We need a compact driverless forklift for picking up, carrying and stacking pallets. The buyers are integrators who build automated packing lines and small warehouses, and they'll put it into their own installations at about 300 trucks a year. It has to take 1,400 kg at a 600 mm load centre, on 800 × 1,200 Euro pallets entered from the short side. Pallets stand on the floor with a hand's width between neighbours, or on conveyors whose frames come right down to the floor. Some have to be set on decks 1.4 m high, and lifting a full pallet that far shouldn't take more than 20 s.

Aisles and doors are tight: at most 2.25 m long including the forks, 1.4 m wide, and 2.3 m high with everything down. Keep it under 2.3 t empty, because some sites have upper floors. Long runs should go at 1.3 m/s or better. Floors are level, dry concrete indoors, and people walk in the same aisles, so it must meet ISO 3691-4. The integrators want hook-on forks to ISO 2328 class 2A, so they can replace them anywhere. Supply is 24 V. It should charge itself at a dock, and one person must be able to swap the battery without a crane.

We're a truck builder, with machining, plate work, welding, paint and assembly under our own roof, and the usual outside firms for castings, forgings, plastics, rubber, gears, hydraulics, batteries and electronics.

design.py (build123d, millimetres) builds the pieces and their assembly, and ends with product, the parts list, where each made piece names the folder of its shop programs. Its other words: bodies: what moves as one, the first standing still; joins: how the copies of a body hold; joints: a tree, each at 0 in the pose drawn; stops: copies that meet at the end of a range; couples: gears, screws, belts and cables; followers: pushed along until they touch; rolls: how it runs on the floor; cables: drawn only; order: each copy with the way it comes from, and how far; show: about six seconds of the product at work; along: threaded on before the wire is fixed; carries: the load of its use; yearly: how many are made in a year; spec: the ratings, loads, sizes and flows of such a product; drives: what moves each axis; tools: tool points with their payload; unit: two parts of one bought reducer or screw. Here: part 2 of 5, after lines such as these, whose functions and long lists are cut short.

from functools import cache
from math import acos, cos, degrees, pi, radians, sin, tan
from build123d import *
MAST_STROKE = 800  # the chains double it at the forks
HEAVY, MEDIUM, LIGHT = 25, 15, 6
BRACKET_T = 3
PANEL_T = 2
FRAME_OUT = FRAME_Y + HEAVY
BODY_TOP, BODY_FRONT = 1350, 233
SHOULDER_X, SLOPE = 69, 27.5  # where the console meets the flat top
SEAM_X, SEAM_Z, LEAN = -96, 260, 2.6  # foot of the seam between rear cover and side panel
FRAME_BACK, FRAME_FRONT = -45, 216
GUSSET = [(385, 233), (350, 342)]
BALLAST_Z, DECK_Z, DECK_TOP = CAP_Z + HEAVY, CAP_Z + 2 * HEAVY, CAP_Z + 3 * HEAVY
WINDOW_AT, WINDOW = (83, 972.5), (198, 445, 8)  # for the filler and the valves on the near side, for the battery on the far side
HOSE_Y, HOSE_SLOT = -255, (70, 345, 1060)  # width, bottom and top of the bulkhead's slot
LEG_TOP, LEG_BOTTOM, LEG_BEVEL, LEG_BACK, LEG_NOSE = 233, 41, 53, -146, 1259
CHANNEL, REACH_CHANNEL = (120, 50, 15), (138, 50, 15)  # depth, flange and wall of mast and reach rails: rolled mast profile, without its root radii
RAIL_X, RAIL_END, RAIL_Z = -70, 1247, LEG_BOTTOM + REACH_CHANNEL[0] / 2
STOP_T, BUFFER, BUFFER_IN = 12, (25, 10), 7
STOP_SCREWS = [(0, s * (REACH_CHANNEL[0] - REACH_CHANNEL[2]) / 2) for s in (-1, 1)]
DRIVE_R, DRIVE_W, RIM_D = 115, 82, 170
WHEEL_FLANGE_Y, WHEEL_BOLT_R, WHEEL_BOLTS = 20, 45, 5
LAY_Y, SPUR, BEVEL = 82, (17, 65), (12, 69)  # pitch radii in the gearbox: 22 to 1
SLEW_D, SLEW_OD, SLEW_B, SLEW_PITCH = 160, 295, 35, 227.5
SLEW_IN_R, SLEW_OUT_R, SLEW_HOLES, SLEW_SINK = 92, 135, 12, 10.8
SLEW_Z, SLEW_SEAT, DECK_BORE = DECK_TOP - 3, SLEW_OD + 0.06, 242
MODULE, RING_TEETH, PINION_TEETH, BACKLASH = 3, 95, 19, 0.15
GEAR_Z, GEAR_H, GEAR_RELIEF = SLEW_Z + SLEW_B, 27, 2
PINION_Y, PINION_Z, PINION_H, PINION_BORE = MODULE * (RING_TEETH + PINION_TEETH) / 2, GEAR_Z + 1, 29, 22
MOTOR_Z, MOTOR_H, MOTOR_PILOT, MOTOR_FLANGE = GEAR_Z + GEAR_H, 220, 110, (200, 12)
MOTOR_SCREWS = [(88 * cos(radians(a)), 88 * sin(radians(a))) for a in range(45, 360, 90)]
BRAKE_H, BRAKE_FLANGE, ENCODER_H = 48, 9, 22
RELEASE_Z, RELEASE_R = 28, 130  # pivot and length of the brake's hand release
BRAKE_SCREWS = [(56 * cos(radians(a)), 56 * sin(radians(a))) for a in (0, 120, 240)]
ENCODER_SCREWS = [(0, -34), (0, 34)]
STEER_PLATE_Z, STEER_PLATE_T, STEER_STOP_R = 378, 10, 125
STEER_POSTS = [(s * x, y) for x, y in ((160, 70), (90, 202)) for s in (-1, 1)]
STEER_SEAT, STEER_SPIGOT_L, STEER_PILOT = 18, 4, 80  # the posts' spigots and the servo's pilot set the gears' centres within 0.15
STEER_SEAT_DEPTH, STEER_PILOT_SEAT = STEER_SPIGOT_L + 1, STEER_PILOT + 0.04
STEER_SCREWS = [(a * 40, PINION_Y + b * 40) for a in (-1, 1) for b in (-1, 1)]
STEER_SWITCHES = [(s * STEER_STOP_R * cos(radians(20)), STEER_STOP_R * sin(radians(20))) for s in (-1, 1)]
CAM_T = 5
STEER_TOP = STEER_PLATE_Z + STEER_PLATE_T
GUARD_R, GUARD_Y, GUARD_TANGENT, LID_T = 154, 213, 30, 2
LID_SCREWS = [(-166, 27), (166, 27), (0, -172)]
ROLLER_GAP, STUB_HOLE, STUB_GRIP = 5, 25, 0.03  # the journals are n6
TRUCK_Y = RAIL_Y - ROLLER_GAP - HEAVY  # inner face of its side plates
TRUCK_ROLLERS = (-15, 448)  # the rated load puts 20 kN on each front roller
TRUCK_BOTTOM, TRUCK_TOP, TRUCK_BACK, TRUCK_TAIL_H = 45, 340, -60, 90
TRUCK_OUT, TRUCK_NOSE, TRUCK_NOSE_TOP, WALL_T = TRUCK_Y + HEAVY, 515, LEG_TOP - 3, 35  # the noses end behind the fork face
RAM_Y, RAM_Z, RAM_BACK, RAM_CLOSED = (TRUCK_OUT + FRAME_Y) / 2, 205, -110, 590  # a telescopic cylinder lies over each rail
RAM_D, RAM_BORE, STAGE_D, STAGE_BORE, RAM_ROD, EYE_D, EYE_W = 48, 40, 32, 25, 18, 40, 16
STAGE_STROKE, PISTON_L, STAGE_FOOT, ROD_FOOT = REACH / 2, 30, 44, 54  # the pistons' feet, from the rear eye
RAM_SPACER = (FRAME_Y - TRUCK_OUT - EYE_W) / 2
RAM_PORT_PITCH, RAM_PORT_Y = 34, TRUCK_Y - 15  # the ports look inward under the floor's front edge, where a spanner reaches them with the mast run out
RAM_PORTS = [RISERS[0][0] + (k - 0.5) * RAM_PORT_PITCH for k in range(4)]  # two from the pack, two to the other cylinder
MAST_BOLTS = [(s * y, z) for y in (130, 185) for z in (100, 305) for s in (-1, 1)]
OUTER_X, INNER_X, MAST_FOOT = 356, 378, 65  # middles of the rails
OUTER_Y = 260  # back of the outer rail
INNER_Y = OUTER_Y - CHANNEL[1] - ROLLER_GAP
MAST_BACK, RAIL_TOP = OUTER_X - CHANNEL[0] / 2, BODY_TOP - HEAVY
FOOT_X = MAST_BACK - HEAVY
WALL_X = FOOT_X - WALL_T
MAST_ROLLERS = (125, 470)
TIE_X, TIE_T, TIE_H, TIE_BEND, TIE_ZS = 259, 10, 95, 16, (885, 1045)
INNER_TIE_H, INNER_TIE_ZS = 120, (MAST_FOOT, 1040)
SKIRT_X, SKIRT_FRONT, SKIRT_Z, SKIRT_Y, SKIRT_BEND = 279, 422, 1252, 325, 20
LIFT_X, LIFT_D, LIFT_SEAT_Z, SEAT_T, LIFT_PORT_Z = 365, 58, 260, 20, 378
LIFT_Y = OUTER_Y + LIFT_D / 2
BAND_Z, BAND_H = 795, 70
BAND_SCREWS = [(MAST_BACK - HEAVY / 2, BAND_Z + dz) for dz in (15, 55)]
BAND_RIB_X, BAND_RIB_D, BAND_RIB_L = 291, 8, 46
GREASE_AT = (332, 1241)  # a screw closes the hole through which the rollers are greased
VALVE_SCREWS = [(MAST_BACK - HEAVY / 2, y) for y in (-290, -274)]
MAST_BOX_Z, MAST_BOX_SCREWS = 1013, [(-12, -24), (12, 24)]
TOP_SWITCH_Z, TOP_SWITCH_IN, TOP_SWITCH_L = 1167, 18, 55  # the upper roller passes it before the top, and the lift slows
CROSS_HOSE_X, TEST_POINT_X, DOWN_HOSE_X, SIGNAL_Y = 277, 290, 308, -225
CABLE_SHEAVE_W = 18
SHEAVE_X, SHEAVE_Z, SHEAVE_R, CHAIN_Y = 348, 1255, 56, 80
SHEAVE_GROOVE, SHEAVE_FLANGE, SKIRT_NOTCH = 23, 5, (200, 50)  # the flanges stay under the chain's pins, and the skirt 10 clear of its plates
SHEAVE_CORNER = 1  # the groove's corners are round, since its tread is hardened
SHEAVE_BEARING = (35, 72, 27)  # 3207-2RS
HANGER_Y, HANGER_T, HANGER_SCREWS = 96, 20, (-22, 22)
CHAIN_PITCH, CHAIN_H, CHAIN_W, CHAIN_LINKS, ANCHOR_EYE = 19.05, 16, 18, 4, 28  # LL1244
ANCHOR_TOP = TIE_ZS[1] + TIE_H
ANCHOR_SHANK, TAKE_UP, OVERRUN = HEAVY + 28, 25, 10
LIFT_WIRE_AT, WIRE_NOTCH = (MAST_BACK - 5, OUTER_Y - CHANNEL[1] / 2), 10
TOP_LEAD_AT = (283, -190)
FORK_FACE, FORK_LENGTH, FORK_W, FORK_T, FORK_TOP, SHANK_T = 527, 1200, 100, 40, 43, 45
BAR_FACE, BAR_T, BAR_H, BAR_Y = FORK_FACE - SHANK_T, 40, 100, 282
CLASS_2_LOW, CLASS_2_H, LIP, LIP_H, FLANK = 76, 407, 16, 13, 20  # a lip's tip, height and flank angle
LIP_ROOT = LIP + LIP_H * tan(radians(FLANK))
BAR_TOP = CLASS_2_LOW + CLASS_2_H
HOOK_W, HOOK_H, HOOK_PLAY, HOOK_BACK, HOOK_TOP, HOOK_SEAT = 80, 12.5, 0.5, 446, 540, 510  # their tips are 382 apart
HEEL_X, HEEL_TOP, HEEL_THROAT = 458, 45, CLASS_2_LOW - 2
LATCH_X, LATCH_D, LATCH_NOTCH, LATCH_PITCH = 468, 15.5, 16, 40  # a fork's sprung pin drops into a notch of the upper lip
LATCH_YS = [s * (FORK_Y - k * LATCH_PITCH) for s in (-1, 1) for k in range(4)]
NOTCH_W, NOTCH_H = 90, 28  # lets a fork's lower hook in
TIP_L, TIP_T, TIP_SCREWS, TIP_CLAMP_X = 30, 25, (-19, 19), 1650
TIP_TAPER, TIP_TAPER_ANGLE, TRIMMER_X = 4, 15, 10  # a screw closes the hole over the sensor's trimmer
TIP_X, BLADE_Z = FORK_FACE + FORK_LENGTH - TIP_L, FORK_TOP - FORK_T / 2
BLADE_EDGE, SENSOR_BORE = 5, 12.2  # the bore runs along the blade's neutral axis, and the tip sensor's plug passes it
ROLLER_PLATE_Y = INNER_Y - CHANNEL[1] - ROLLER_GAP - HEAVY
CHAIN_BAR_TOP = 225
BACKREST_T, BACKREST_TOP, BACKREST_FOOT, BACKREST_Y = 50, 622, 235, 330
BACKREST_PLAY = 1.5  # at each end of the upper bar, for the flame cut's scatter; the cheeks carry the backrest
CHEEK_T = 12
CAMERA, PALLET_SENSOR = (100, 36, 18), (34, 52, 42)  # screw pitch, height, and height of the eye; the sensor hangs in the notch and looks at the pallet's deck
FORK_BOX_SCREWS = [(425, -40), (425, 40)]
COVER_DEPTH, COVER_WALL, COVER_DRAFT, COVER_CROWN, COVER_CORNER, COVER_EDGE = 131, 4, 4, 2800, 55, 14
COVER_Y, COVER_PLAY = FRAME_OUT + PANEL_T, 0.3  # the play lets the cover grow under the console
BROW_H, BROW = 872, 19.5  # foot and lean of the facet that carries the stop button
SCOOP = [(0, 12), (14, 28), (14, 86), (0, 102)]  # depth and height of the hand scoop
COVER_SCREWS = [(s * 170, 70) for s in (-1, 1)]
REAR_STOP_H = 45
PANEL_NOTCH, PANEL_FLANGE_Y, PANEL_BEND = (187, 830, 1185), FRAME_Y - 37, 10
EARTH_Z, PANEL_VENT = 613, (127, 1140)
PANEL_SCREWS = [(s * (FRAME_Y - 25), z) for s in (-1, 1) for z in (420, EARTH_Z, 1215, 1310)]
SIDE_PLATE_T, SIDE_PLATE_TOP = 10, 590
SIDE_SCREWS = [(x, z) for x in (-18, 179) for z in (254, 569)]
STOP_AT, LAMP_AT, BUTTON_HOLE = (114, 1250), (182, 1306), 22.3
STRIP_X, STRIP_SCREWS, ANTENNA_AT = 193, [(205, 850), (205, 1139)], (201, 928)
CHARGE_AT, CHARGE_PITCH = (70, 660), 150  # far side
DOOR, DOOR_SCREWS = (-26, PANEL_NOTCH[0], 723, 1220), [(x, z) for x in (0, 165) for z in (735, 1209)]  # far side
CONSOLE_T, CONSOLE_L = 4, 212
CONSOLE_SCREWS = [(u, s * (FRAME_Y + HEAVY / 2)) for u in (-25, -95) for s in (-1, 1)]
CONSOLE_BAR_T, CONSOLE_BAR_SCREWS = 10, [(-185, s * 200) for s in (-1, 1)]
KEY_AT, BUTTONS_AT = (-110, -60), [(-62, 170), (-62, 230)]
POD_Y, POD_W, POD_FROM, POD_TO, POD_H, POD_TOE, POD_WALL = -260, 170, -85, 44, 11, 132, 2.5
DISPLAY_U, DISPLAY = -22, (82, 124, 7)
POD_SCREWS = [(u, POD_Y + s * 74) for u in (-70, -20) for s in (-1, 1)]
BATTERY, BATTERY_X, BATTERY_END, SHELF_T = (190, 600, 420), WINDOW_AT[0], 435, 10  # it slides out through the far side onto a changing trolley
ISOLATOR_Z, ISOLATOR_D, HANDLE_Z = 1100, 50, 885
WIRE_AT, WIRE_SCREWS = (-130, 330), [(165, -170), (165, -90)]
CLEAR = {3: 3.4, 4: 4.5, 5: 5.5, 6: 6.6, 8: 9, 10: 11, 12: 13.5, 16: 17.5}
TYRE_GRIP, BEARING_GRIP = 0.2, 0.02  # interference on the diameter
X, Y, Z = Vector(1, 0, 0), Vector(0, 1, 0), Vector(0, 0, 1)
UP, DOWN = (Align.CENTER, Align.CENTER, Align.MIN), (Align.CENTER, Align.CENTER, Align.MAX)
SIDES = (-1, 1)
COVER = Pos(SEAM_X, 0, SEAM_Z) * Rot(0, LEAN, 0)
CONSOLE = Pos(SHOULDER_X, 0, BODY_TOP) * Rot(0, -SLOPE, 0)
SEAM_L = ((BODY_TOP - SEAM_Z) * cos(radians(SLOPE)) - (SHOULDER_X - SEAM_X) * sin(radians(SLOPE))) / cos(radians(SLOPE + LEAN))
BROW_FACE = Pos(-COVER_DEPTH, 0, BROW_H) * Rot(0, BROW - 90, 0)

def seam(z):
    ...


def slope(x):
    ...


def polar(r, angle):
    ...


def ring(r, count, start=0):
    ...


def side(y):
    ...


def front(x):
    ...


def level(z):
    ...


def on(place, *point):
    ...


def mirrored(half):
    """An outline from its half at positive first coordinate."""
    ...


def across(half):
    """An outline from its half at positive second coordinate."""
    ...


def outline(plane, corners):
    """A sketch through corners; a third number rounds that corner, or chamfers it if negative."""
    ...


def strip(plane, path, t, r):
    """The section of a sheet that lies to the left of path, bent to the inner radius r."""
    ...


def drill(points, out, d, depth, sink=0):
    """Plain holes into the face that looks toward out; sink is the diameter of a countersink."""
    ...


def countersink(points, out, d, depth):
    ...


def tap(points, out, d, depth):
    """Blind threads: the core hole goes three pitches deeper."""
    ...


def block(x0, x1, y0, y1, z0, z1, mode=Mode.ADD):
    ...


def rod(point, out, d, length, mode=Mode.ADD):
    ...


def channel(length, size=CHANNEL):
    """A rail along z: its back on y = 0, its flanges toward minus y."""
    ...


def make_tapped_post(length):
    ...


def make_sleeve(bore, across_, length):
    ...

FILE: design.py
# ======== Drive unit

def make_slew_outer_ring():
    p, h, c = SLEW_PITCH / 2 + 0.25, 9.9, SLEW_B / 2
    with BuildPart() as part:
        revolve(outline(Plane.XZ, [(p, 0), (SLEW_OD / 2, 0, -1), (SLEW_OD / 2, SLEW_B, -1), (p, SLEW_B), (p, c + h), (p + h, c), (p, c - h)]), Axis.Z)
        with Locations((0, 0, SLEW_B)), PolarLocations(SLEW_OUT_R, SLEW_HOLES):
            CounterBoreHole(CLEAR[10] / 2, 8.75, SLEW_SINK)
    return part.part


def make_slew_inner_ring():
    p, h, c = SLEW_PITCH / 2, 9.9, SLEW_B / 2
    with BuildPart() as part:
        revolve(outline(Plane.XZ, [(SLEW_D / 2, 0, -1), (p - 0.25, 0), (p - 0.25, c - h), (p, c - h), (p + h, c), (p, c + h), (p - 0.25, c + h), (p - 0.25, SLEW_B), (SLEW_D / 2, SLEW_B, -1)]), Axis.Z)
        drill([(x, y, SLEW_B) for x, y in ring(SLEW_IN_R, SLEW_HOLES)], Z, CLEAR[10], SLEW_B)
    return part.part


def teeth(plane, count):
    """Involute spur teeth, 20 degrees, the first on the x axis."""
    pitch = MODULE * count / 2
    base, root, tip = pitch * cos(radians(20)), pitch - 1.25 * MODULE, pitch + MODULE
    involute = lambda r: tan(acos(base / r)) - acos(base / r)
    half = lambda r: degrees((pi * MODULE / 2 - BACKLASH) / (2 * pitch) + involute(pitch) - involute(max(r, base)))
    start = max(root, base)
    with BuildSketch() as tooth:
        with BuildLine():
            for s in SIDES:
                ThreePointArc(*[polar(r, s * half(r)) for r in (start, (2 * start + tip) / 3, tip)])
                Line(polar(root - 1, s * half(start)), polar(start, s * half(start)))
            ThreePointArc(polar(tip, -half(tip)), (tip, 0), polar(tip, half(tip)))
            Line(polar(root - 1, -half(start)), polar(root - 1, half(start)))
        make_face()
    with BuildSketch(plane) as wheel:
        Circle(root)
        with PolarLocations(0, count):
            add(tooth.sketch)
    return wheel.sketch


def make_ring_gear():
    with BuildPart() as gear:
        extrude(teeth(level(GEAR_RELIEF), RING_TEETH), GEAR_H - GEAR_RELIEF, dir=Z)
        revolve(outline(Plane.XZ, [(0, -4), (SLEW_D / 2 - 0.02, -4, -1), (SLEW_D / 2 - 0.02, 0), (106, 0), (106, GEAR_RELIEF), (0, GEAR_RELIEF)]), Axis.Z)
        drill([(0, 0, GEAR_H)], Z, MOTOR_PILOT, GEAR_H + 4, MOTOR_PILOT + 2)
        with Locations((0, 0, GEAR_H)), PolarLocations(SLEW_IN_R, SLEW_HOLES):
            CounterBoreHole(CLEAR[10] / 2, 8.75, SLEW_SINK)
        drill([(x, y, GEAR_H) for x, y in MOTOR_SCREWS], Z, 8, GEAR_H)
        drill([(0, -STEER_STOP_R, GEAR_H)], Z, 10, GEAR_H)
    return gear.part


def make_steering_pinion():
    with BuildPart() as pinion:
        extrude(teeth(Plane.XY, PINION_TEETH), PINION_H, dir=Z)
        drill([(0, 0, PINION_H)], Z, PINION_BORE, PINION_H, PINION_BORE + 1)
        block(0, PINION_BORE / 2 + 2.8, -3, 3, 0, PINION_H, Mode.SUBTRACT)  # keyway DIN 6885
    return pinion.part


def gearbox_shapes():
    """Half sections of the input shaft and the lay shaft about z, and of the output shaft about the wheel's axis."""
    crown = DRIVE_R + BEVEL[1]
    return ([(0, 243), (10, 243), (10, 250), (SPUR[0] - 0.2, 250), (SPUR[0] - 0.2, 270), (14, 270), (14, 290), (20, 290), (20, 345), (0, 345)],
            [(0, crown - 16), (BEVEL[0] - 3, crown - 16), (BEVEL[0], crown + 2), (14, crown + 6), (14, 250), (SPUR[1] - 0.2, 250), (SPUR[1] - 0.2, 270), (10, 270), (10, 278), (0, 278)],
            [(0, WHEEL_FLANGE_Y - 8), (25, WHEEL_FLANGE_Y - 8), (25, WHEEL_FLANGE_Y), (60, WHEEL_FLANGE_Y), (60, 40), (24, 40), (24, 56), (BEVEL[1], 56),
             (BEVEL[1], LAY_Y - BEVEL[0] - 0.4), (BEVEL[1] - 16, LAY_Y - BEVEL[0] + 2.4), (20, LAY_Y - BEVEL[0] + 2.4), (20, 118), (0, 118)])


def make_gearbox_case():
    face = DRIVE_W / 2 + 4
    with BuildPart() as case:
        rod((0, face, DRIVE_R), Y, 158, 128 - face)
        fillet(case.edges().filter_by(GeomType.CIRCLE).sort_by(Axis.Y)[-1], 18)
        extrude(outline(side(face), [(-62, 150), (62, 150), (55, 240), (-55, 240)]), 118 - face, dir=Y)
        with BuildSketch(level(237)):
            Circle(98)
            with Locations((0, LAY_Y)):
                Circle(73)
        extrude(amount=47)
        rod((0, 0, 284), Z, 212, SLEW_Z - 284)
        rod((0, 0, SLEW_Z), Z, SLEW_D - 0.04, 6)
        for point, out, d, length in (((0, 0, 242.8), Z, 20.1, 8), ((0, 0, 249), Z, 42, 21.2), ((0, 0, 270), Z, 28.1, 20), ((0, 0, 289.8), Z, 40.1, 40), ((0, LAY_Y, 249), Z, 2 * SPUR[1] + 4, 22), ((0, LAY_Y, 160), Z, 28.1, 90), ((0, LAY_Y, 270), Z, 20.1, 8.2),
                                      ((0, 40, DRIVE_R), Y, 48.1, 16), ((0, 55.8, DRIVE_R), Y, 2 * BEVEL[1] + 4, 44), ((0, 90, DRIVE_R), Y, 40.1, 28.2)):
            rod(point, out, d, length, Mode.SUBTRACT)
        drill([(x, y, SLEW_Z) for x, y in ring(SLEW_IN_R, SLEW_HOLES)], Z, 10, 23)
    return case.part


def make_gearbox_input():
    with BuildPart() as shaft:
        revolve(outline(Plane.XZ, gearbox_shapes()[0]), Axis.Z)
        drill([(0, 0, 345)], Z, 24, 42)
        block(0, 15.3, -4, 4, 303, 345, Mode.SUBTRACT)
    return shaft.part


def make_gearbox_lay_shaft():
    with BuildPart() as shaft:
        revolve(outline(Plane.XZ, gearbox_shapes()[1]), Axis.Z)
    return shaft.part


def make_gearbox_output():
    with BuildPart() as shaft:
        revolve(outline(Plane.XZ, gearbox_shapes()[2]), Axis.Z)
        drill([(x, y, WHEEL_FLANGE_Y) for x, y in ring(WHEEL_BOLT_R, WHEEL_BOLTS)], -Z, 12, 20)
    return shaft.part


def make_drive_rim():
    w, web = DRIVE_W / 2, WHEEL_FLANGE_Y - 14
    with BuildPart() as rim:
        revolve(outline(Plane.XZ, [(25.02, web), (70, web, 3), (70, -w, -1), (RIM_D / 2, -w, -1), (RIM_D / 2, w, -1), (70, w, -1), (70, WHEEL_FLANGE_Y, 3), (25.02, WHEEL_FLANGE_Y, -1)]), Axis.Z)
        drill([(x, y, web) for x, y in ring(WHEEL_BOLT_R, WHEEL_BOLTS)], -Z, CLEAR[12], 14)
    return rim.part


def make_motor_case():
    flange, thick = MOTOR_FLANGE
    with BuildPart() as case:
        revolve(outline(Plane.XZ, [(15.05, -4), (MOTOR_PILOT / 2 - 0.02, -4, -1), (MOTOR_PILOT / 2 - 0.02, 0), (flange / 2, 0), (flange / 2, thick), (74, thick), (74, MOTOR_H, -3), (15.05, MOTOR_H),
                                   (15.05, MOTOR_H - 18), (68, MOTOR_H - 18), (68, 18), (15.05, 18)]), Axis.Z)
        with Locations((0, 0, 90)), PolarLocations(76, 16, 11.25):
            Box(8, 4, 110)
        block(-112, -70, -42, 42, MOTOR_H - 68, MOTOR_H - 8)  # terminal box
        drill([(x, y, thick) for x, y in MOTOR_SCREWS], Z, CLEAR[8], thick)
        drill([(x, y, MOTOR_H) for x, y in BRAKE_SCREWS], Z, 6, 15)
    return case.part


def make_motor_stator():
    with BuildPart() as stator:
        revolve(outline(Plane.XZ, [(42.5, 50), (45, 50), (45, 26, 6), (64, 26, 6), (64, 50), (68, 50), (68, 170), (64, 170), (64, 194, 6), (45, 194, 6), (45, 170), (42.5, 170)]), Axis.Z)
    return stator.part


def make_motor_rotor():
    hub, end = MOTOR_H + BRAKE_FLANGE, MOTOR_H + BRAKE_FLANGE + BRAKE_H + 14
    with BuildPart() as rotor:
        revolve(outline(Plane.XZ, [(0, -66), (12, -66, -1), (12, -20), (15, -20), (15, 18.2), (20, 18.2), (20, 50), (42, 50), (42, 170), (20, 170), (20, MOTOR_H - 18.2), (15, MOTOR_H - 18.2),
                                   (15, MOTOR_H - 1), (9.5, MOTOR_H - 1), (9.5, end, -1), (0, end)]), Axis.Z)
        block(0, 15, -4, 4, -62, -28)  # keys
        block(0, 12, -3, 3, hub + 1, hub + 19)
    return rotor.part


def make_brake_body():
    with BuildPart() as body:
        revolve(outline(Plane.XZ, [(20, 9), (64, 9), (64, 16), (62, 16), (62, 16.5), (64, 16.5), (64, BRAKE_H, -2), (20, BRAKE_H)]), Axis.Z)
        for x, y in BRAKE_SCREWS:
            rod((x, y, 0), Z, 10, 9)
        drill([(x, y, BRAKE_H) for x, y in BRAKE_SCREWS], Z, 6.4, BRAKE_H)
        drill([(x, y, BRAKE_H) for x, y in ENCODER_SCREWS], Z, 4, 10)
        for s in SIDES:
            drill([(s * 64, 0, RELEASE_Z)], X * s, 8, 3)  # pivots of the hand release
    return body.part


def make_brake_lever():
    """Lifted until it latches, it draws the armature off the disc, and a dead truck can be towed."""
    with BuildPart() as lever:
        with BuildSketch(level(RELEASE_Z)):
            Circle(69)
            Circle(65, mode=Mode.SUBTRACT)
            with Locations((0, 8)):
                Rectangle(140, 80, align=(Align.CENTER, Align.MAX), mode=Mode.INTERSECT)
        extrude(amount=8, both=True)
        for s in SIDES:
            rod((s * 61, 0, RELEASE_Z), X * s, 8, 10)
        rod((0, -67, RELEASE_Z), -Y, 10, RELEASE_R - 80)
        with Locations((0, 10 - RELEASE_R, RELEASE_Z)):
            Sphere(10)
    return lever.part


def make_brake_flange():
    """The steel face against which the disc is clamped."""
    with BuildPart() as flange:
        revolve(outline(Plane.XZ, [(20, -BRAKE_FLANGE), (64, -BRAKE_FLANGE, -0.5), (64, 0, -0.5), (20, 0)]), Axis.Z)
        drill([(x, y, 0) for x, y in BRAKE_SCREWS], Z, 6.4, BRAKE_FLANGE)
    return flange.part


def make_brake_disc():
    with BuildPart() as disc:
        revolve(outline(Plane.XZ, [(9.5, 0.1), (48, 0.1), (48, 8.9), (17, 8.9), (17, 20), (9.5, 20)]), Axis.Z)
        block(0, 12.3, -3, 3, 0, 20, Mode.SUBTRACT)
    return disc.part


def make_encoder():
    with BuildPart() as encoder:
        with BuildSketch():
            SlotOverall(80, 20, rotation=90)
        extrude(amount=3)
        Cylinder(27, ENCODER_H, align=UP)
        drill([(0, 0, 0)], -Z, 32, 17)
        drill([(x, y, 3) for x, y in ENCODER_SCREWS], Z, CLEAR[4], 3)
    return encoder.part


def make_steering_plate():
    """Its straight edge stops the head of the cam's screw, 4 degrees past each end of the range."""
    with BuildPart() as plate:
        extrude(outline(level(STEER_PLATE_Z), mirrored([(182, 16, 8), (182, 95, 20), (108, 238, 20)])), STEER_PLATE_T, dir=Z)
        top = STEER_TOP
        drill([(0, 0, top)], Z, MOTOR_FLANGE[0] + 10, STEER_PLATE_T)
        drill([(0, PINION_Y, top)], Z, STEER_PILOT_SEAT, STEER_PLATE_T)
        drill([(x, y, top) for x, y in STEER_POSTS], Z, CLEAR[10], STEER_PLATE_T)
        drill([(x, y, STEER_PLATE_Z) for x, y in STEER_POSTS], -Z, STEER_SEAT, STEER_SEAT_DEPTH)
        drill([(x, y, top) for x, y in STEER_SCREWS + LID_SCREWS[:2]], Z, 6, STEER_PLATE_T)
        drill([(x, y, top) for x, y in STEER_SWITCHES], Z, 12, STEER_PLATE_T)  # M12 x 1
    return plate.part


def make_steering_post():
    bore, spigot, height = CLEAR[10] / 2, (STEER_SEAT - 0.05) / 2, STEER_PLATE_Z - DECK_TOP
    with BuildPart() as post:
        revolve(outline(Plane.XZ, [(bore, -STEER_SPIGOT_L), (spigot, -STEER_SPIGOT_L, -0.5), (spigot, 0), (12.5, 0, -0.5), (12.5, height, -0.5), (spigot, height),
                                   (spigot, height + STEER_SPIGOT_L, -0.5), (bore, height + STEER_SPIGOT_L)]), Axis.Z)
    return post.part


def make_gear_guard():
    """Half of the wall round ring gear and pinion."""
    height, (x, y) = STEER_PLATE_Z - DECK_TOP - 1, polar(GUARD_R, GUARD_TANGENT)
    with BuildPart() as guard:
        with BuildSketch(level(-height / 2)) as roll:
            Circle(GUARD_R)
            Circle(GUARD_R - BRACKET_T, mode=Mode.SUBTRACT)
            Polygon((0, 0), polar(200, -89.5), (300, -200), polar(300, GUARD_TANGENT), align=None, mode=Mode.INTERSECT)
        extrude(roll.sketch, height, dir=Z)
        extrude(strip(level(-height / 2), [(x, y), (x - (GUARD_Y - y) * tan(radians(GUARD_TANGENT)), GUARD_Y), (1, GUARD_Y)], BRACKET_T, BRACKET_T), height, dir=Z)
    return guard.part


def make_guard_post():
    return make_tapped_post(STEER_TOP - DECK_TOP)


def make_guard_lid():
    with BuildPart() as lid:
        with BuildSketch(level(STEER_TOP)):
            Circle(GUARD_R + 2)
            with Locations((0, 30)):
                Rectangle(400, 200, align=(Align.CENTER, Align.MAX), mode=Mode.INTERSECT)
            for screw in LID_SCREWS:
                SlotCenterPoint(Vector(screw) * 0.92, screw, 22)
            Circle(MOTOR_FLANGE[0] / 2 - 2, mode=Mode.SUBTRACT)
        extrude(amount=LID_T)
        drill([(x, y, STEER_TOP + LID_T) for x, y in LID_SCREWS], Z, CLEAR[6], LID_T)
    return lid.part


def make_steering_cam():
    """Lies against the motor's flange and trips a switch near each end."""
    with BuildPart() as cam:
        with BuildSketch():
            Circle(STEER_STOP_R + 12)
            Circle(MOTOR_FLANGE[0] / 2 + 0.2, mode=Mode.SUBTRACT)
            Polygon((0, 0), polar(200, 250), polar(200, 290), align=None, mode=Mode.INTERSECT)
        extrude(amount=CAM_T)
        drill([(0, -STEER_STOP_R, CAM_T)], Z, CLEAR[10], CAM_T)
    return cam.part


def make_steering_motor():
    with BuildPart() as motor:
        with BuildSketch():
            RectangleRounded(96, 96, 8)
        extrude(amount=10)
        rod((0, 0, 0), -Z, STEER_PILOT, 8)
        Cylinder(42, 105, align=UP)  # reducer
        with BuildSketch(level(105)):
            RectangleRounded(62, 62, 8)
        extrude(amount=125)
        rod((0, 0, 230), Z, 54, 22)  # encoder
        drill([(0, 0, -8)], -Z, 30.1, 48.2)
        drill([(x, y - PINION_Y, 10) for x, y in STEER_SCREWS], Z, CLEAR[6], 10)
    return motor.part


def make_steering_shaft():
    """From the pinion's underside up."""
    top = STEER_TOP + 40 - PINION_Z
    with BuildPart() as shaft:
        revolve(outline(Plane.XZ, [(0, 1), (PINION_BORE / 2, 1, -1), (PINION_BORE / 2, PINION_H), (15, PINION_H), (15, top), (0, top)]), Axis.Z)
        block(0, PINION_BORE / 2 + 2.5, -3, 3, 3, PINION_H - 2)
        drill([(0, 0, 1)], -Z, 8, 19)
    return shaft.part


def make_proximity_switch(length):
    """A 12 mm barrel; its sensing face is on z = 0."""
    with BuildPart() as switch:
        revolve(outline(Plane.XZ, [(0, 0), (6, 0, -0.5), (6, length - 6), (4, length - 6), (4, length), (0, length)]), Axis.Z)
    return switch.part


def make_switch_plug():
    """Screwed over a switch's end, which lies at z = 0; its lead leaves to the side."""
    with BuildPart() as cap:
        revolve(outline(Plane.XZ, [(0, 0), (4.1, 0), (4.1, -5.5), (6, -5.5), (6, -12), (7.5, -12, -0.5), (7.5, 2, 1.5), (0, 2)]), Axis.Z)
    return cap.part


# ======== Reach carriage

def make_truck_side():
    top, y = TRUCK_NOSE_TOP, HEAVY / 2
    with BuildPart() as plate:
        extrude(outline(side(-y), [(TRUCK_BACK, RAIL_Z - TRUCK_TAIL_H / 2, 15), (WALL_X, TRUCK_BOTTOM), (TRUCK_NOSE, TRUCK_BOTTOM), (TRUCK_NOSE, top), (380, top, 20), (342, TRUCK_TOP, 10),
                                   (WALL_X, TRUCK_TOP), (WALL_X, RAM_Z - RAM_D / 2 - 6, 6), (TRUCK_BACK, RAIL_Z + TRUCK_TAIL_H / 2, 15)]), HEAVY, dir=Y)
        drill([(x, y, RAIL_Z) for x in TRUCK_ROLLERS], Y, STUB_HOLE + 0.4, HEAVY)
        drill([(RAM_BACK + RAM_CLOSED, y, RAM_Z)], Y, 16, HEAVY)
    return plate.part


def make_truck_wall():
    """Carries the mast's moment out to the sides in torsion."""
    with BuildPart() as wall:
        block(WALL_X, FOOT_X, -TRUCK_Y, TRUCK_Y, TRUCK_BOTTOM, TRUCK_TOP)
        countersink([(WALL_X, y, z) for y, z in MAST_BOLTS], -X, 16, WALL_T)
        tap([(WALL_X, *WIRE_AT)], -X, 4, 10)  # for the draw wire's stud
    return wall.part


def make_mast_ledge():
    with BuildPart() as ledge:
        block(FOOT_X, FOOT_X + 20, -OUTER_Y, OUTER_Y, TRUCK_BOTTOM, MAST_FOOT)
    return ledge.part


def make_roller_stub(size):
    spigot, collar, journal = STUB_HOLE / 2 - 0.1, size[0] / 2 + 8, (size[0] + STUB_GRIP) / 2
    with BuildPart() as stub:
        revolve(outline(Plane.XZ, [(0, -12), (spigot, -12, -1), (spigot, 0), (collar, 0), (collar, 6), (journal, 6), (journal, 30, -1), (0, 30)]), Axis.Z)
    return stub.part


def make_roller_hub(size):
    """The inner ring of a combined roller, with the side roller that runs on the rail's web."""
    web, bore, race = ROLLER_GAP + CHANNEL[1] - CHANNEL[2], size[0] / 2, size[0] / 2 + 10
    with BuildPart() as hub:
        revolve(outline(Plane.XZ, [(bore, 6, -1), (race, 6), (race, 14), (race + 3, 14), (race + 3, 28), (race, 28), (race, 36), (0, 36), (0, 31), (bore, 31)]), Axis.Z)
        rod((0, -10, web - 0.2 - 4), Y, 8, 20)
    return hub.part


def make_roller(size):
    race, r = size[0] / 2 + 10.05, size[1] / 2
    with BuildPart() as roller:
        revolve(outline(Plane.XZ, [(race, 6.5), (r, 6.5, 3), (r, 36, 3), (race, 36), (race, 28.05), (race + 3, 28.05), (race + 3, 13.95), (race, 13.95)]), Axis.Z)
    return roller.part


def ram_eye(x, neck, pin):
    face = X * x + pin * EYE_W / 2
    rod(face, -pin, EYE_D, EYE_W)
    rod((x, 0, 0), X if neck > 0 else -X, EYE_W - 2, abs(neck))
    drill([face], pin, 16.1, EYE_W)


def make_reach_barrel():
    """Along x from its rear eye, whose pin is upright."""
    cap, length, ports, nipple = 32, RAM_CLOSED - 88, [x - RAM_BACK for x in RAM_PORTS], RAM_Y - RAM_PORT_Y
    with BuildPart() as barrel:
        ram_eye(0, cap + 1, Z)
        rod((cap, 0, 0), X, RAM_D, length)
        block(ports[0] - 12, ports[-1] + 12, 14, nipple - 20, -20, 20)
        for x in ports:
            rod((x, nipple, 0), -Y, 14, 20)  # capped where no hose goes
        rod((cap + 10, 19, 19), X, 8, length - 20)  # pipes from the block to both ends
        rod((STAGE_FOOT, 0, 0), X, RAM_BORE, STAGE_STROKE + PISTON_L, Mode.SUBTRACT)
        rod((STAGE_FOOT, 0, 0), X, STAGE_D + 0.1, RAM_CLOSED, Mode.SUBTRACT)
    return barrel.part


def make_reach_stage():
    """The first stage, which is the barrel of the second; its oil ways are left out."""
    with BuildPart() as stage:
        rod((STAGE_FOOT, 0, 0), X, RAM_BORE - 0.1, PISTON_L)
        rod((STAGE_FOOT, 0, 0), X, STAGE_D, RAM_CLOSED - 2 * STAGE_FOOT)
        rod((ROD_FOOT, 0, 0), X, STAGE_BORE, STAGE_STROKE + PISTON_L, Mode.SUBTRACT)
        rod((ROD_FOOT, 0, 0), X, RAM_ROD + 0.1, RAM_CLOSED, Mode.SUBTRACT)
    return stage.part


def make_reach_rod():
    with BuildPart() as piston:
        rod((ROD_FOOT, 0, 0), X, STAGE_BORE - 0.1, PISTON_L)
        rod((ROD_FOOT, 0, 0), X, RAM_ROD, RAM_CLOSED - ROD_FOOT - 26)
        ram_eye(RAM_CLOSED, -27, Y)
    return piston.part


def make_cylinder_spacer():
    return make_sleeve(16.5, 32, RAM_SPACER)


def make_rail_stop():
    with BuildPart() as stop:
        Box(REACH_CHANNEL[1] - 4, REACH_CHANNEL[0] + 8, STOP_T, align=UP)
        countersink([(x, y, STOP_T) for x, y in STOP_SCREWS], Z, 8, STOP_T)
        drill([(-BUFFER_IN, 0, STOP_T)], Z, 6, STOP_T)
    return stop.part


def make_buffer(d, height, stud, socket=0):
    """Rubber on z = 0, its stud below."""
    with BuildPart() as buffer:
        Cylinder(d / 2, height, align=UP)
        Cylinder(stud / 2, 10, align=DOWN)
        if socket:
            drill([(0, 0, height)], Z, stud, socket)
    return buffer.part

def make_draw_wire():
    """Stands on the deck; its wire leaves toward the reach carriage."""
    (x, near), (_, far) = WIRE_SCREWS
    with BuildPart() as unit:
        block(x - 30, x + 30, near - 8, far + 8, DECK_TOP, DECK_TOP + 4)
        block(x - 32, x + 32, near + 12, far - 12, DECK_TOP, DECK_TOP + 64)
        rod((x, WIRE_AT[0], DECK_TOP + 64), Z, 40, 26)
        rod((x + 32, *WIRE_AT), X, 10, 7)
        drill([(x, y, DECK_TOP + 4) for x, y in WIRE_SCREWS], Z, CLEAR[6], 4)
    return unit.part


# ======== Mast

def make_outer_rail(s):
    length, back = RAIL_TOP - MAST_FOOT, -CHANNEL[0] / 2
    with BuildPart() as rail:
        channel(length)
        tap([(back, s * y - CHANNEL[1] / 2, MAST_BOX_Z - MAST_FOOT + z) for y, z in MAST_BOX_SCREWS], -X, 4, 8)
        drill([(GREASE_AT[0] - OUTER_X, 0, GREASE_AT[1] - MAST_FOOT)], Y, 5, CHANNEL[2])
        if s < 0:
            drill([(back, TOP_SWITCH_IN - CHANNEL[1], TOP_SWITCH_Z - MAST_FOOT)], -X, 12, CHANNEL[2])  # M12 x 1
            mirror(about=Plane.XZ, mode=Mode.REPLACE)
    return rail.part


def make_inner_rail(s):
    with BuildPart() as rail:
        channel(RAIL_TOP - MAST_FOOT)
        drill([(OUTER_X - INNER_X, 0, z - MAST_FOOT) for z in MAST_ROLLERS], Y, STUB_HOLE, CHANNEL[2])
        if s < 0:
            mirror(about=Plane.XZ, mode=Mode.REPLACE)
    return rail.part


def make_mast_foot():
    with BuildPart() as foot:
        extrude(outline(front(FOOT_X), mirrored([(OUTER_Y + 22, MAST_FOOT, 8), (OUTER_Y + 22, TRUCK_TOP, 8)])), HEAVY, dir=X)
        drill([(MAST_BACK, y, z) for y, z in MAST_BOLTS], X, 16, HEAVY)
    return foot.part


def make_mast_tie():
    y = OUTER_Y + TIE_T
    with BuildPart() as tie:
        extrude(strip(Plane.XY, [(330, y), (TIE_X, y), (TIE_X, -y), (330, -y)], TIE_T, TIE_BEND), TIE_H, dir=Z)
    return tie.part


def make_anchor_plate():
    """Spans from rail to rail and is welded round their rear flanges, so that the chains don't twist the tie."""
    tip, (x, y) = OUTER_Y - CHANNEL[1], LIFT_WIRE_AT
    with BuildPart() as plate:
        extrude(outline(level(ANCHOR_TOP), across([(TIE_X + TIE_T, OUTER_Y, TIE_BEND + 1), (MAST_BACK, OUTER_Y), (MAST_BACK, tip), (MAST_BACK + 12, tip), (MAST_BACK + 17, CHAIN_Y + 60)])), HEAVY, dir=-Z)
        with BuildSketch(level(ANCHOR_TOP)):
            SlotCenterPoint((MAST_BACK, y), (x, y), WIRE_NOTCH)  # for the draw wire
        extrude(amount=-HEAVY, mode=Mode.SUBTRACT)
        drill([(SHEAVE_X - SHEAVE_R, s * CHAIN_Y, ANCHOR_TOP) for s in SIDES], Z, 12.5, HEAVY)
        drill([(*TOP_LEAD_AT, ANCHOR_TOP)], Z, 11, HEAVY)  # for the top switch's lead
        drill([(SHEAVE_X - SHEAVE_R, 0, ANCHOR_TOP)], Z, 16, HEAVY)  # M16 x 1.5, for the fork cable's gland
    return plate.part


def make_clamp_bar():
    end = LIFT_Y + LIFT_D / 2
    with BuildPart() as bar:
        block(FOOT_X, MAST_BACK, -end, end, BAND_Z, BAND_Z + BAND_H)
        for s in SIDES:
            tap([(x, s * end, z) for x, z in BAND_SCREWS], Y * s, 8, 15)
        tap([(x, y, BAND_Z) for x, y in VALVE_SCREWS], -Z, 6, 13)
        for d, depth in ((14.5, BAND_H), (16, 12)):  # M16 x 1.5, for the mast cable's gland
            drill([(MAST_BACK - HEAVY / 2, SIGNAL_Y, BAND_Z)], -Z, d, depth)
    return bar.part


def make_cylinder_seat():
    """About the cylinder's axis; the rail lies toward minus y."""
    with BuildPart() as plate:
        extrude(outline(Plane.XY, mirrored([(40, -LIFT_D / 2), (30, 30, 15)])), SEAT_T, dir=-Z)
        drill([(0, 0, 0)], Z, 24.4, SEAT_T)
    return plate.part


def make_cylinder_band():
    """Hooks round the barrel and holds it against the rail; about the cylinder's axis."""
    r = LIFT_D / 2
    with BuildPart() as band:
        with BuildSketch(level(-BAND_H / 2)):
            Circle(r + BRACKET_T)
            Circle(r, mode=Mode.SUBTRACT)
            Polygon((0, 0), (0, 60), (90, 0), polar(60, -50), align=None, mode=Mode.INTERSECT)
            with Locations((0, r)):
                Rectangle(LIFT_X - FOOT_X, BRACKET_T, align=(Align.MAX, Align.MIN))
        extrude(amount=BAND_H)
        drill([(x - LIFT_X, r + BRACKET_T, z - BAND_Z - BAND_H / 2) for x, z in BAND_SCREWS], Y, CLEAR[8], BRACKET_T)
    return band.part


def make_band_rib():
    with BuildPart() as rib:
        Cylinder(BAND_RIB_D / 2, BAND_RIB_L, align=UP)
    return rib.part


def make_lift_barrel():
    r, port, top = LIFT_D / 2, LIFT_PORT_Z - LIFT_SEAT_Z, RAIL_TOP - LIFT_SEAT_Z - 30
    with BuildPart() as barrel:
        revolve(outline(Plane.XZ, [(0, -18), (12, -18, -1), (12, 0), (20, 0), (22, 72), (r, 72), (r, 100), (r - 1, 101), (r, 102), (r, 143), (r - 1, 144), (r, 145), (r, top, -2), (17.55, top),
                                   (17.55, port + 40 + MAST_STROKE), (22.5, port + 40 + MAST_STROKE), (22.5, port), (0, port)]), Axis.Z)
        rod((-25, 0, port), -X, 16, LIFT_X - 25 - 268)  # port pipe with two branches, plugged where no hose goes
        rod((CROSS_HOSE_X - LIFT_X, -13, port), Y, 20, 26)
        rod((DOWN_HOSE_X - LIFT_X, 0, port), Z, 18, 32)
        with Locations((TEST_POINT_X - LIFT_X, 0, port)):  # test coupling and its cap
            Cylinder(6, 20, align=DOWN)
            with Locations((0, 0, -16)):
                Cylinder(9, 14, align=DOWN)
        drill([(0, 0, -18)], -Z, 10, 22)
    return barrel.part


def make_lift_rod():
    port, top = LIFT_PORT_Z - LIFT_SEAT_Z, RAIL_TOP - LIFT_SEAT_Z
    with BuildPart() as piston:
        revolve(outline(Plane.XZ, [(0, port), (22.45, port), (22.45, port + 40), (17.5, port + 40), (17.5, top, -1), (0, top)]), Axis.Z)
        drill([(0, 0, top)], Z, 12, 25)
    return piston.part


def make_lowering_limiter():
    with BuildPart() as valve:
        extrude(outline(level(BAND_Z), [(FOOT_X, HOSE_Y + 15), (FOOT_X, -318), (DOWN_HOSE_X + 11, -318), (DOWN_HOSE_X + 11, -OUTER_Y - 12), (MAST_BACK - 1, -OUTER_Y - 12), (MAST_BACK - 1, HOSE_Y + 15)]), 35, dir=-Z)
        rod((MAST_BACK - HEAVY / 2 - 0.5, HOSE_Y, BAND_Z - 35), -Z, 23, 25)
        rod((DOWN_HOSE_X, -LIFT_Y, BAND_Z - 35), -Z, 18, 25)
        drill([(x, y, BAND_Z) for x, y in VALVE_SCREWS], Z, CLEAR[6], 35)
    return valve.part


def make_mast_box():
    """A junction box or the lift's draw wire, on the back of an outer rail."""
    with BuildPart() as box:
        with BuildSketch():
            RectangleRounded(46, 60, 4)
        extrude(amount=25)
        drill([(-y, z, 25) for y, z in MAST_BOX_SCREWS], Z, CLEAR[4], 25)
        drill([(-y, z, 25) for y, z in MAST_BOX_SCREWS], Z, 7.6, 6)
    return box.part


def make_inner_tie():
    y = INNER_Y - CHANNEL[1]
    with BuildPart() as tie:
        block(0, CHANNEL[2], -y, y, 0, INNER_TIE_H)
    return tie.part


def make_crosshead():
    back, ahead, nose = SKIRT_X + LIGHT, OUTER_X + CHANNEL[0] / 2, INNER_X + CHANNEL[0] / 2
    with BuildPart() as head:
        extrude(outline(level(RAIL_TOP), across([(back, SKIRT_Y, SKIRT_BEND + 1), (ahead, SKIRT_Y), (ahead, OUTER_Y), (nose, INNER_Y + 15, 8)])), HEAVY, dir=Z)
        countersink([(LIFT_X, s * LIFT_Y, BODY_TOP) for s in SIDES] + [(*p, BODY_TOP) for p in hanger_screws()], Z, 12, HEAVY)
        tap([(*LIFT_WIRE_AT, RAIL_TOP)], -Z, 4, 10)  # for the draw wire's stud
    return head.part


def hanger_screws():
    return [(SHEAVE_X + x, s * (HANGER_Y + HANGER_T / 2)) for s in SIDES for x in HANGER_SCREWS]


def make_crosshead_skirt():
    y = SKIRT_Y + LIGHT
    with BuildPart() as skirt:
        extrude(strip(level(SKIRT_Z), [(SKIRT_FRONT, y), (SKIRT_X, y), (SKIRT_X, -y), (SKIRT_FRONT, -y)], LIGHT, SKIRT_BEND), BODY_TOP - SKIRT_Z, dir=Z)
        chamfer(skirt.edges().filter_by(Axis.Y).group_by(Axis.Z)[0].group_by(Axis.X)[-1], 12)
        with BuildSketch(front(SKIRT_X)):
            with Locations((0, SKIRT_Z)):
                RectangleRounded(SKIRT_NOTCH[0], 2 * SKIRT_NOTCH[1], 10)
        extrude(amount=LIGHT, mode=Mode.SUBTRACT)
    return skirt.part


def make_sheave_hanger():
    """About the sheave shaft."""
    top = RAIL_TOP - SHEAVE_Z
    with BuildPart() as hanger:
        extrude(outline(side(-HANGER_T / 2), mirrored([(38, top), (38, -38, 30)])), HANGER_T, dir=Y)
        drill([(0, HANGER_T / 2, 0)], Y, SHEAVE_BEARING[0], HANGER_T)
        tap([(x, 0, top) for x in HANGER_SCREWS], Z, 12, 24)
    return hanger.part


def make_sheave_shaft():
    r, shoulder, end = SHEAVE_BEARING[0] / 2 - 0.01, CHAIN_Y - SHEAVE_BEARING[2] / 2, HANGER_Y + HANGER_T
    half = [(20, CABLE_SHEAVE_W / 2 + 0.3), (18.75, CABLE_SHEAVE_W / 2 + 0.3), (18.75, CABLE_SHEAVE_W / 2 + 2.15), (20, CABLE_SHEAVE_W / 2 + 2.15), (20, shoulder), (r, shoulder), (r, end, -1), (0, end)]
    with BuildPart() as shaft:
        revolve(outline(Plane.XZ, across(half)), Axis.Z)
    return shaft.part


def make_chain_sheave():
    seat_r, w, tread = (SHEAVE_BEARING[1] - BEARING_GRIP) / 2, SHEAVE_BEARING[2] / 2, SHEAVE_R - CHAIN_H / 2
    rim, groove = tread + SHEAVE_FLANGE, SHEAVE_GROOVE / 2
    with BuildPart() as sheave:
        revolve(outline(Plane.XZ, [(seat_r - 3, -w - 2), (rim, -w - 2, -0.5), (rim, -groove), (tread, -groove, SHEAVE_CORNER), (tread, groove, SHEAVE_CORNER), (rim, groove),
                                   (rim, w + 1, -0.5), (seat_r, w + 1, -1), (seat_r, -w), (seat_r - 3, -w)]), Axis.Z)
    return sheave.part


def make_sheave_washer():
    return make_washer(SHEAVE_BEARING[0] + 0.4, 44, HANGER_Y - CHAIN_Y - SHEAVE_BEARING[2] / 2 - 0.5)


def make_cable_sheave():
    w = CABLE_SHEAVE_W / 2
    with BuildPart() as sheave:
        revolve(outline(Plane.XZ, across([(20.1, w, -0.5), (SHEAVE_R + 3, w, -0.5), (SHEAVE_R + 3, 5), (SHEAVE_R - 4, 5)])), Axis.Z)
    return sheave.part


def make_circlip():
    """DIN 471, 40 x 1.75."""
    with BuildPart() as clip:
        with BuildSketch():
            with Locations((-0.8, 0)):
                Circle(22.4)
            Circle(18.75, mode=Mode.SUBTRACT)
            Rectangle(30, 3, align=(Align.MIN, Align.CENTER), mode=Mode.SUBTRACT)
        extrude(amount=1.75)
    return clip.part


def make_chain_anchor(shank):
    """A forked M12 bolt; its head stands on z = 0."""
    with BuildPart() as anchor:
        extrude(outline(side(-CHAIN_W / 2), mirrored([(8, 0), (8, ANCHOR_EYE + 8, 7)])), CHAIN_W, dir=Y)
        block(-10, 10, -4.6, 4.6, ANCHOR_EYE - CHAIN_H / 2 - 1, ANCHOR_EYE + 10, Mode.SUBTRACT)
        Cylinder(6, shank, align=DOWN)
        drill([(0, CHAIN_W / 2, ANCHOR_EYE)], Y, 5.7, CHAIN_W)
    return anchor.part


def make_chain_end():
    """The links next to an anchor, which never reach the sheave; the rest of the chain is among the cables."""
    with BuildPart() as chain:
        for k in range(CHAIN_LINKS):
            for y in (-CHAIN_W / 2, CHAIN_W / 2 - 4.4) if k % 2 else (-4.4,):
                with BuildSketch(side(y)) as link:
                    with Locations((0, (k + 0.5) * CHAIN_PITCH)):
                        SlotCenterToCenter(CHAIN_PITCH, CHAIN_H, rotation=90)
                        with GridLocations(CHAIN_H + 9, 0, 2, 1):
                            Circle(6, mode=Mode.SUBTRACT)
                extrude(link.sketch, 4.4 if k % 2 else 8.8, dir=Y)
        for k in range(CHAIN_LINKS + 1):
            rod((0, -CHAIN_W / 2 - 0.8, k * CHAIN_PITCH), Y, 5.7, CHAIN_W + 1.6)
    return chain.part


# ======== Fork carriage and forks

def carriage_bar(tip, up):
    """The profile of ISO 2328: its lip ends at the height tip, and points up or down."""
    back, root, foot = BAR_FACE - BAR_T, tip - up * LIP_H, tip - up * BAR_H
    extrude(outline(side(-BAR_Y), [(BAR_FACE, foot), (BAR_FACE, tip), (BAR_FACE - LIP, tip), (BAR_FACE - LIP_ROOT, root), (back, root), (back, foot)]), 2 * BAR_Y, dir=Y)


def make_upper_bar():
    with BuildPart() as bar:
        carriage_bar(BAR_TOP, 1)
        with Locations(*[(BAR_FACE - BAR_T / 2, y, BAR_TOP) for y in LATCH_YS]):
            Box(BAR_T, LATCH_NOTCH, LIP_H, align=DOWN, mode=Mode.SUBTRACT)
    return bar.part


def fork_sensor_screws(size):
    return [(BAR_FACE - BAR_T / 2, s * size[0] / 2) for s in SIDES]


def make_lower_bar():
    with BuildPart() as bar:
        carriage_bar(CLASS_2_LOW, -1)
        block(BAR_FACE - BAR_T, BAR_FACE, -NOTCH_W / 2, NOTCH_W / 2, CLASS_2_LOW, CLASS_2_LOW + NOTCH_H, Mode.SUBTRACT)
        tap([(x, y, CLASS_2_LOW + BAR_H) for x, y in fork_sensor_screws(CAMERA)], Z, 4, 9)
        tap([(x, y, CLASS_2_LOW + NOTCH_H) for x, y in fork_sensor_screws(PALLET_SENSOR)], -Z, 4, 9)
    return bar.part


def make_roller_plate():
    low, high, back = CLASS_2_LOW + LIP_H, RAIL_TOP - MAST_STROKE - OVERRUN, INNER_X - 38
    with BuildPart() as plate:
        extrude(outline(side(-HEAVY / 2), [(back, low, 15), (BAR_FACE - BAR_T, low), (BAR_FACE - BAR_T, high, 15), (back, high, 15)]), HEAVY, dir=Y)
        drill([(INNER_X, HEAVY / 2, z) for z in MAST_ROLLERS], Y, STUB_HOLE + 0.4, HEAVY)
    return plate.part


def make_chain_bar():
    with BuildPart() as bar:
        block(SHEAVE_X + SHEAVE_R - 25, BAR_FACE - BAR_T, -ROLLER_PLATE_Y, ROLLER_PLATE_Y, CHAIN_BAR_TOP - HEAVY, CHAIN_BAR_TOP)
        drill([(SHEAVE_X + SHEAVE_R, s * CHAIN_Y, CHAIN_BAR_TOP) for s in SIDES], Z, 12.5, HEAVY)
        tap([(x, y, CHAIN_BAR_TOP) for x, y in FORK_BOX_SCREWS], Z, 4, 9)
    return bar.part


def make_carriage_cheek():
    ahead, back = FORK_FACE - BACKREST_T, OUTER_X + CHANNEL[0] / 2 + 3
    with BuildPart() as cheek:
        extrude(outline(side(-CHEEK_T / 2), [(back, BACKREST_FOOT), (ahead, BACKREST_FOOT), (ahead, 514), (back, 566)]), CHEEK_T, dir=Y)
    return cheek.part


def make_backrest():
    inner = BAR_Y + BACKREST_PLAY
    with BuildPart() as rest:
        extrude(outline(front(FORK_FACE), mirrored([(inner, HOOK_TOP + 15, 15), (inner, BACKREST_FOOT), (BACKREST_Y, BACKREST_FOOT), (BACKREST_Y, BACKREST_TOP, 50)])), BACKREST_T, dir=-X)
    return rest.part


def make_fork():
    """A forged arm as its maker supplies it, with both hooks."""
    low, y, throat = FORK_TOP - FORK_T, FORK_W / 2, BAR_FACE - LIP - HOOK_PLAY
    nose, upper, lower = throat - HOOK_H * tan(radians(FLANK)), BAR_TOP - HOOK_H, CLASS_2_LOW + HOOK_H
    with BuildPart() as fork:
        extrude(outline(side(-y), [(BAR_FACE, low), (TIP_X - 5, low), (TIP_X, BLADE_Z - TIP_T / 2 - 2), (TIP_X, BLADE_Z + TIP_T / 2 + 2), (TIP_X - 12, FORK_TOP), (FORK_FACE, FORK_TOP, 20),
                                   (FORK_FACE, HOOK_TOP, 10), (BAR_FACE, HOOK_TOP)]), FORK_W, dir=Y)
        for s in SIDES:
            extrude(outline(front(FORK_FACE + 40), [(s * (y - BLADE_EDGE), FORK_TOP), (s * y, FORK_TOP), (s * y, FORK_TOP - BLADE_EDGE)]), FORK_LENGTH, dir=X, mode=Mode.SUBTRACT)
        for hook in ([(BAR_FACE, BAR_TOP), (throat, BAR_TOP), (nose, upper), (HOOK_BACK, upper), (HOOK_BACK, HOOK_SEAT, 10), (BAR_FACE, HOOK_SEAT)],
                     [(BAR_FACE, low), (HEEL_X, low), (HEEL_X, HEEL_TOP), (HOOK_BACK, HEEL_TOP + 10), (HOOK_BACK, lower), (nose, lower), (throat, CLASS_2_LOW), (throat, HEEL_THROAT), (BAR_FACE, HEEL_THROAT)]):
            extrude(outline(side(-HOOK_W / 2), hook), HOOK_W, dir=Y)
        drill([(LATCH_X, 0, HOOK_SEAT)], Z, LATCH_D + 0.2, HOOK_SEAT - upper)
        drill([(TIP_X, 0, BLADE_Z)], X, SENSOR_BORE, TIP_X - HEEL_X)
        block(HOOK_BACK, HEEL_X + 10, -4, 4, BLADE_Z, HEEL_TOP + 12, Mode.SUBTRACT)  # the lead rises in this groove, clear of the floor
        drill([(TIP_CLAMP_X, -y, BLADE_Z)], -Y, 8, y)
        drill([(TIP_CLAMP_X, -y, BLADE_Z)], -Y, 8, 1, 16)
        tap([(TIP_X, dy, BLADE_Z) for dy in TIP_SCREWS], X, 6, 13)
    return fork.part


def make_fork_latch():
    """The pin and its lever, which lies on the upper hook; its spring is inside."""
    r, length = LATCH_D / 2, HOOK_SEAT - BAR_TOP + HOOK_H
    with BuildPart() as latch:
        revolve(outline(Plane.XZ, [(0, -length), (r, -length, -1), (r, 0), (0, 0)]), Axis.Z)
        extrude(outline(front(-r), [(-10, 0), (10, 0), (32, 8), (32, 13, 2), (-10, 13, 5)]), LATCH_D, dir=X)
    return latch.part


def make_fork_tip():
    with BuildPart() as tip:
        extrude(outline(level(-TIP_T / 2), across([(0, FORK_W / 2), (TIP_L, FORK_W / 2 - 18, 5)])), TIP_T, dir=Z)
        taper = [(TIP_L - TIP_TAPER / tan(radians(TIP_TAPER_ANGLE)), TIP_T / 2), (TIP_L, TIP_T / 2), (TIP_L, TIP_T / 2 - TIP_TAPER)]
        extrude(outline(side(-FORK_W / 2), taper), FORK_W, dir=Y, mode=Mode.SUBTRACT)
        drill([(TIP_L, 0, 0)], X, SENSOR_BORE, TIP_L)
        countersink([(TIP_L, y, 0) for y in TIP_SCREWS], X, 6, TIP_L)
        drill([(TRIMMER_X, 0, TIP_T / 2)], Z, 4, TIP_T / 2)
    return tip.part


def make_fork_sensor(pitch, height, eye):
    """A case on two feet that looks along x."""
    with BuildPart() as sensor:
        Box(30, pitch + 10, 3, align=UP)
        Box(34, pitch - 10, height, align=UP)
        rod((17, 0, eye), X, 18, 2)
        drill([(0, s * pitch / 2, 3) for s in SIDES], Z, CLEAR[4], 3)
    return sensor.part


def make_fork_box():
    with BuildPart() as box:
        block(378, 438, -32, 32, CHAIN_BAR_TOP, CHAIN_BAR_TOP + 45)
        fillet(box.edges().filter_by(Axis.Z), 5)
        block(416, 434, -46, 46, CHAIN_BAR_TOP, CHAIN_BAR_TOP + 3)
        drill([(x, y, CHAIN_BAR_TOP + 3) for x, y in FORK_BOX_SCREWS], Z, CLEAR[4], 3)
    return box.part


# ======== Covers

def cover_body(inset, beyond=0):
    """The rear cover's solid, less inset all round: the seam lies in x = 0 and runs up z. It runs on by beyond at its open edges."""
    rise, lean = radians(SLOPE + LEAN), radians(BROW)
    y = COVER_Y - inset / cos(radians(COVER_DRAFT))
    with BuildPart() as body:
        with BuildSketch(level(-beyond)) as plan:
            Polygon(*across([(x, y + x * tan(radians(COVER_DRAFT))) for x in (beyond, -200)]), align=None)
            with Locations((COVER_CROWN - COVER_DEPTH, 0)):
                Circle(COVER_CROWN - inset, mode=Mode.INTERSECT)
            fillet(plan.vertices().group_by(Axis.X)[0], COVER_CORNER - inset)
        extrude(amount=SEAM_L + beyond + 50)
        split(bisect_by=Plane(BROW_FACE).offset(-inset), keep=Keep.BOTTOM)
        top = Plane(origin=(0, 0, SEAM_L), z_dir=(-sin(rise), 0, cos(rise))).offset(-inset - COVER_PLAY)
        split(bisect_by=top, keep=Keep.BOTTOM)
        fillet([e for e in body.edges() if abs(top.to_local_coords(e.center()).Z) < 1e-3 and e.center().X < -1], COVER_EDGE - inset)
        scoop = [(depth - COVER_DEPTH, h) for depth, h in SCOOP]
        with BuildSketch(side(0)) as hollow:
            Polygon((-200, scoop[0][1] - 79), *scoop[1:3], (-200, scoop[3][1] + 79), align=None)
            fillet(hollow.vertices().group_by(Axis.X)[-1], 8)
            if inset:
                offset(amount=inset)
        extrude(amount=COVER_Y, both=True, mode=Mode.SUBTRACT)
    return body.part


def make_rear_cover():
    outside, inside = cover_body(0), cover_body(COVER_WALL, 10)
    top = COVER.inverse() * CONSOLE
    with BuildPart() as cover:
        add(outside)
        add(inside, mode=Mode.SUBTRACT)
        drill([on(BROW_FACE, REAR_STOP_H, 0, 0)], Plane(BROW_FACE).z_dir, BUTTON_HOLE, 6)
        drill([(SCOOP[1][0] - COVER_DEPTH, y, h) for y, h in COVER_SCREWS], -X, 7.5, 6)
        drill([on(top, u, y, 0) for u, y in CONSOLE_BAR_SCREWS], Plane(top).z_dir, 7.5, 6)
    return cover.part


def make_side_panel(s):
    notch, low, high = PANEL_NOTCH
    foot, corner = LEG_TOP + 2, on(COVER, 1, 0, SEAM_L)
    with BuildPart() as panel:
        extrude(strip(level(foot), [(BODY_FRONT, PANEL_FLANGE_Y), (BODY_FRONT, COVER_Y), (SEAM_X - 10, COVER_Y)], PANEL_T, PANEL_BEND), BODY_TOP - foot, dir=Z)
        extrude(outline(side(COVER_Y), [(seam(foot) + 1, foot), (notch + 25, foot), (notch + 25, 360), (BODY_FRONT, 360), (BODY_FRONT, low), (notch, low, 3), (notch, high, 3), (BODY_FRONT, high),
                                        (BODY_FRONT, BODY_TOP), (SHOULDER_X, BODY_TOP), (corner.X, slope(corner.X))]), COVER_Y - PANEL_FLANGE_Y, dir=-Y, mode=Mode.INTERSECT)
        drill([(x, COVER_Y, z) for x, z in (STOP_AT, LAMP_AT)], Y, BUTTON_HOLE, PANEL_T)
        drill([(x, COVER_Y, z) for x, z in SIDE_SCREWS], Y, CLEAR[10], PANEL_T)
        drill([(BODY_FRONT, y, z) for y, z in PANEL_SCREWS if y > 0], X, CLEAR[6], PANEL_T)
        if s > 0:
            drill([(CHARGE_AT[0], COVER_Y, CHARGE_AT[1])], Y, 44, PANEL_T)
            drill([(CHARGE_AT[0] + k * CHARGE_PITCH / 2, COVER_Y, CHARGE_AT[1]) for k in SIDES], Y, CLEAR[6], PANEL_T)
            with BuildSketch(side(COVER_Y)):
                with Locations(WINDOW_AT):
                    RectangleRounded(*WINDOW)
                Polygon((WINDOW_AT[0], low), (notch + 3, low), (notch + 3, high), (WINDOW_AT[0], high), align=None)
            extrude(amount=PANEL_T, mode=Mode.SUBTRACT)
            drill([(x, COVER_Y, z) for x, z in DOOR_SCREWS], Y, CLEAR[6], PANEL_T)
        else:
            drill([(PANEL_VENT[0], COVER_Y, PANEL_VENT[1])], Y, 3.2, PANEL_T)
            mirror(about=Plane.XZ, mode=Mode.REPLACE)
    return panel.part


def make_battery_door():
    """The isolator's knob stands out through it."""
    back, ahead, low, high = DOOR
    with BuildPart() as door:
        extrude(outline(side(COVER_Y), [(back, low, 8), (ahead, low, 8), (ahead, high, 8), (back, high, 8)]), PANEL_T, dir=Y)
        drill([(BATTERY_X, COVER_Y + PANEL_T, ISOLATOR_Z)], Y, ISOLATOR_D + 6, PANEL_T)
        drill([(x, COVER_Y + PANEL_T, z) for x, z in DOOR_SCREWS], Y, CLEAR[6], PANEL_T)
    return door.part


def make_side_plate(s):
    foot, face = LEG_TOP + 2, COVER_Y + SIDE_PLATE_T
    with BuildPart() as plate:
        extrude(outline(side(COVER_Y), [(seam(foot) + 1, foot), (GUSSET[0][0] + 1, foot), (GUSSET[1][0] + 1, GUSSET[1][1] + 1, 5), (271, GUSSET[1][1] + 1), (271, 356), (245, 356), (FRAME_FRONT, 570, 20),
                                        (FRAME_FRONT, SIDE_PLATE_TOP), (seam(SIDE_PLATE_TOP) + 1, SIDE_PLATE_TOP)]), SIDE_PLATE_T, dir=Y)
        countersink([(x, face, z) for x, z in SIDE_SCREWS], Y, 10, SIDE_PLATE_T)
        if s < 0:
            mirror(about=Plane.XZ, mode=Mode.REPLACE)
    return plate.part


def make_antenna_strip():
    _, low, high = PANEL_NOTCH
    with BuildPart() as plate:
        extrude(outline(side(-BRACKET_T / 2), [(STRIP_X, low + 5, 8), (FRAME_FRONT, low + 5), (FRAME_FRONT, high - 5), (STRIP_X, high - 5, 8)]), BRACKET_T, dir=Y)
        drill([(x, BRACKET_T / 2, z) for x, z in STRIP_SCREWS], Y, CLEAR[5], BRACKET_T)
        drill([(ANTENNA_AT[0], BRACKET_T / 2, ANTENNA_AT[1])], Y, 7, BRACKET_T)
    return plate.part


def make_antenna():
    with BuildPart() as antenna:
        Box(24, 8, 124)
        fillet(antenna.edges().filter_by(Axis.Y), 3)
    return antenna.part


def make_console():
    with BuildPart() as console:
        extrude(outline(Plane.XY, across([(-CONSOLE_L, FRAME_OUT, 65), (0, FRAME_OUT)])), CONSOLE_T, dir=Z)
        drill([(u, y, CONSOLE_T) for u, y in CONSOLE_SCREWS + CONSOLE_BAR_SCREWS], Z, CLEAR[6], CONSOLE_T)
        drill([(u, y, CONSOLE_T) for u, y in [KEY_AT, *BUTTONS_AT, (DISPLAY_U - 25, POD_Y)]], Z, BUTTON_HOLE, CONSOLE_T)
        drill([(u, y, CONSOLE_T) for u, y in POD_SCREWS], Z, CLEAR[4], CONSOLE_T)
    return console.part


def pod_parting():
    """The pod's rim in side view: it lies on the console, and its toe comes down on the top plate."""
    toe = polar(POD_TOE - SHOULDER_X, -SLOPE)
    return [(POD_FROM, CONSOLE_T), (0.5, CONSOLE_T), (1.5, -0.3), (toe[0], toe[1] + 0.4)]
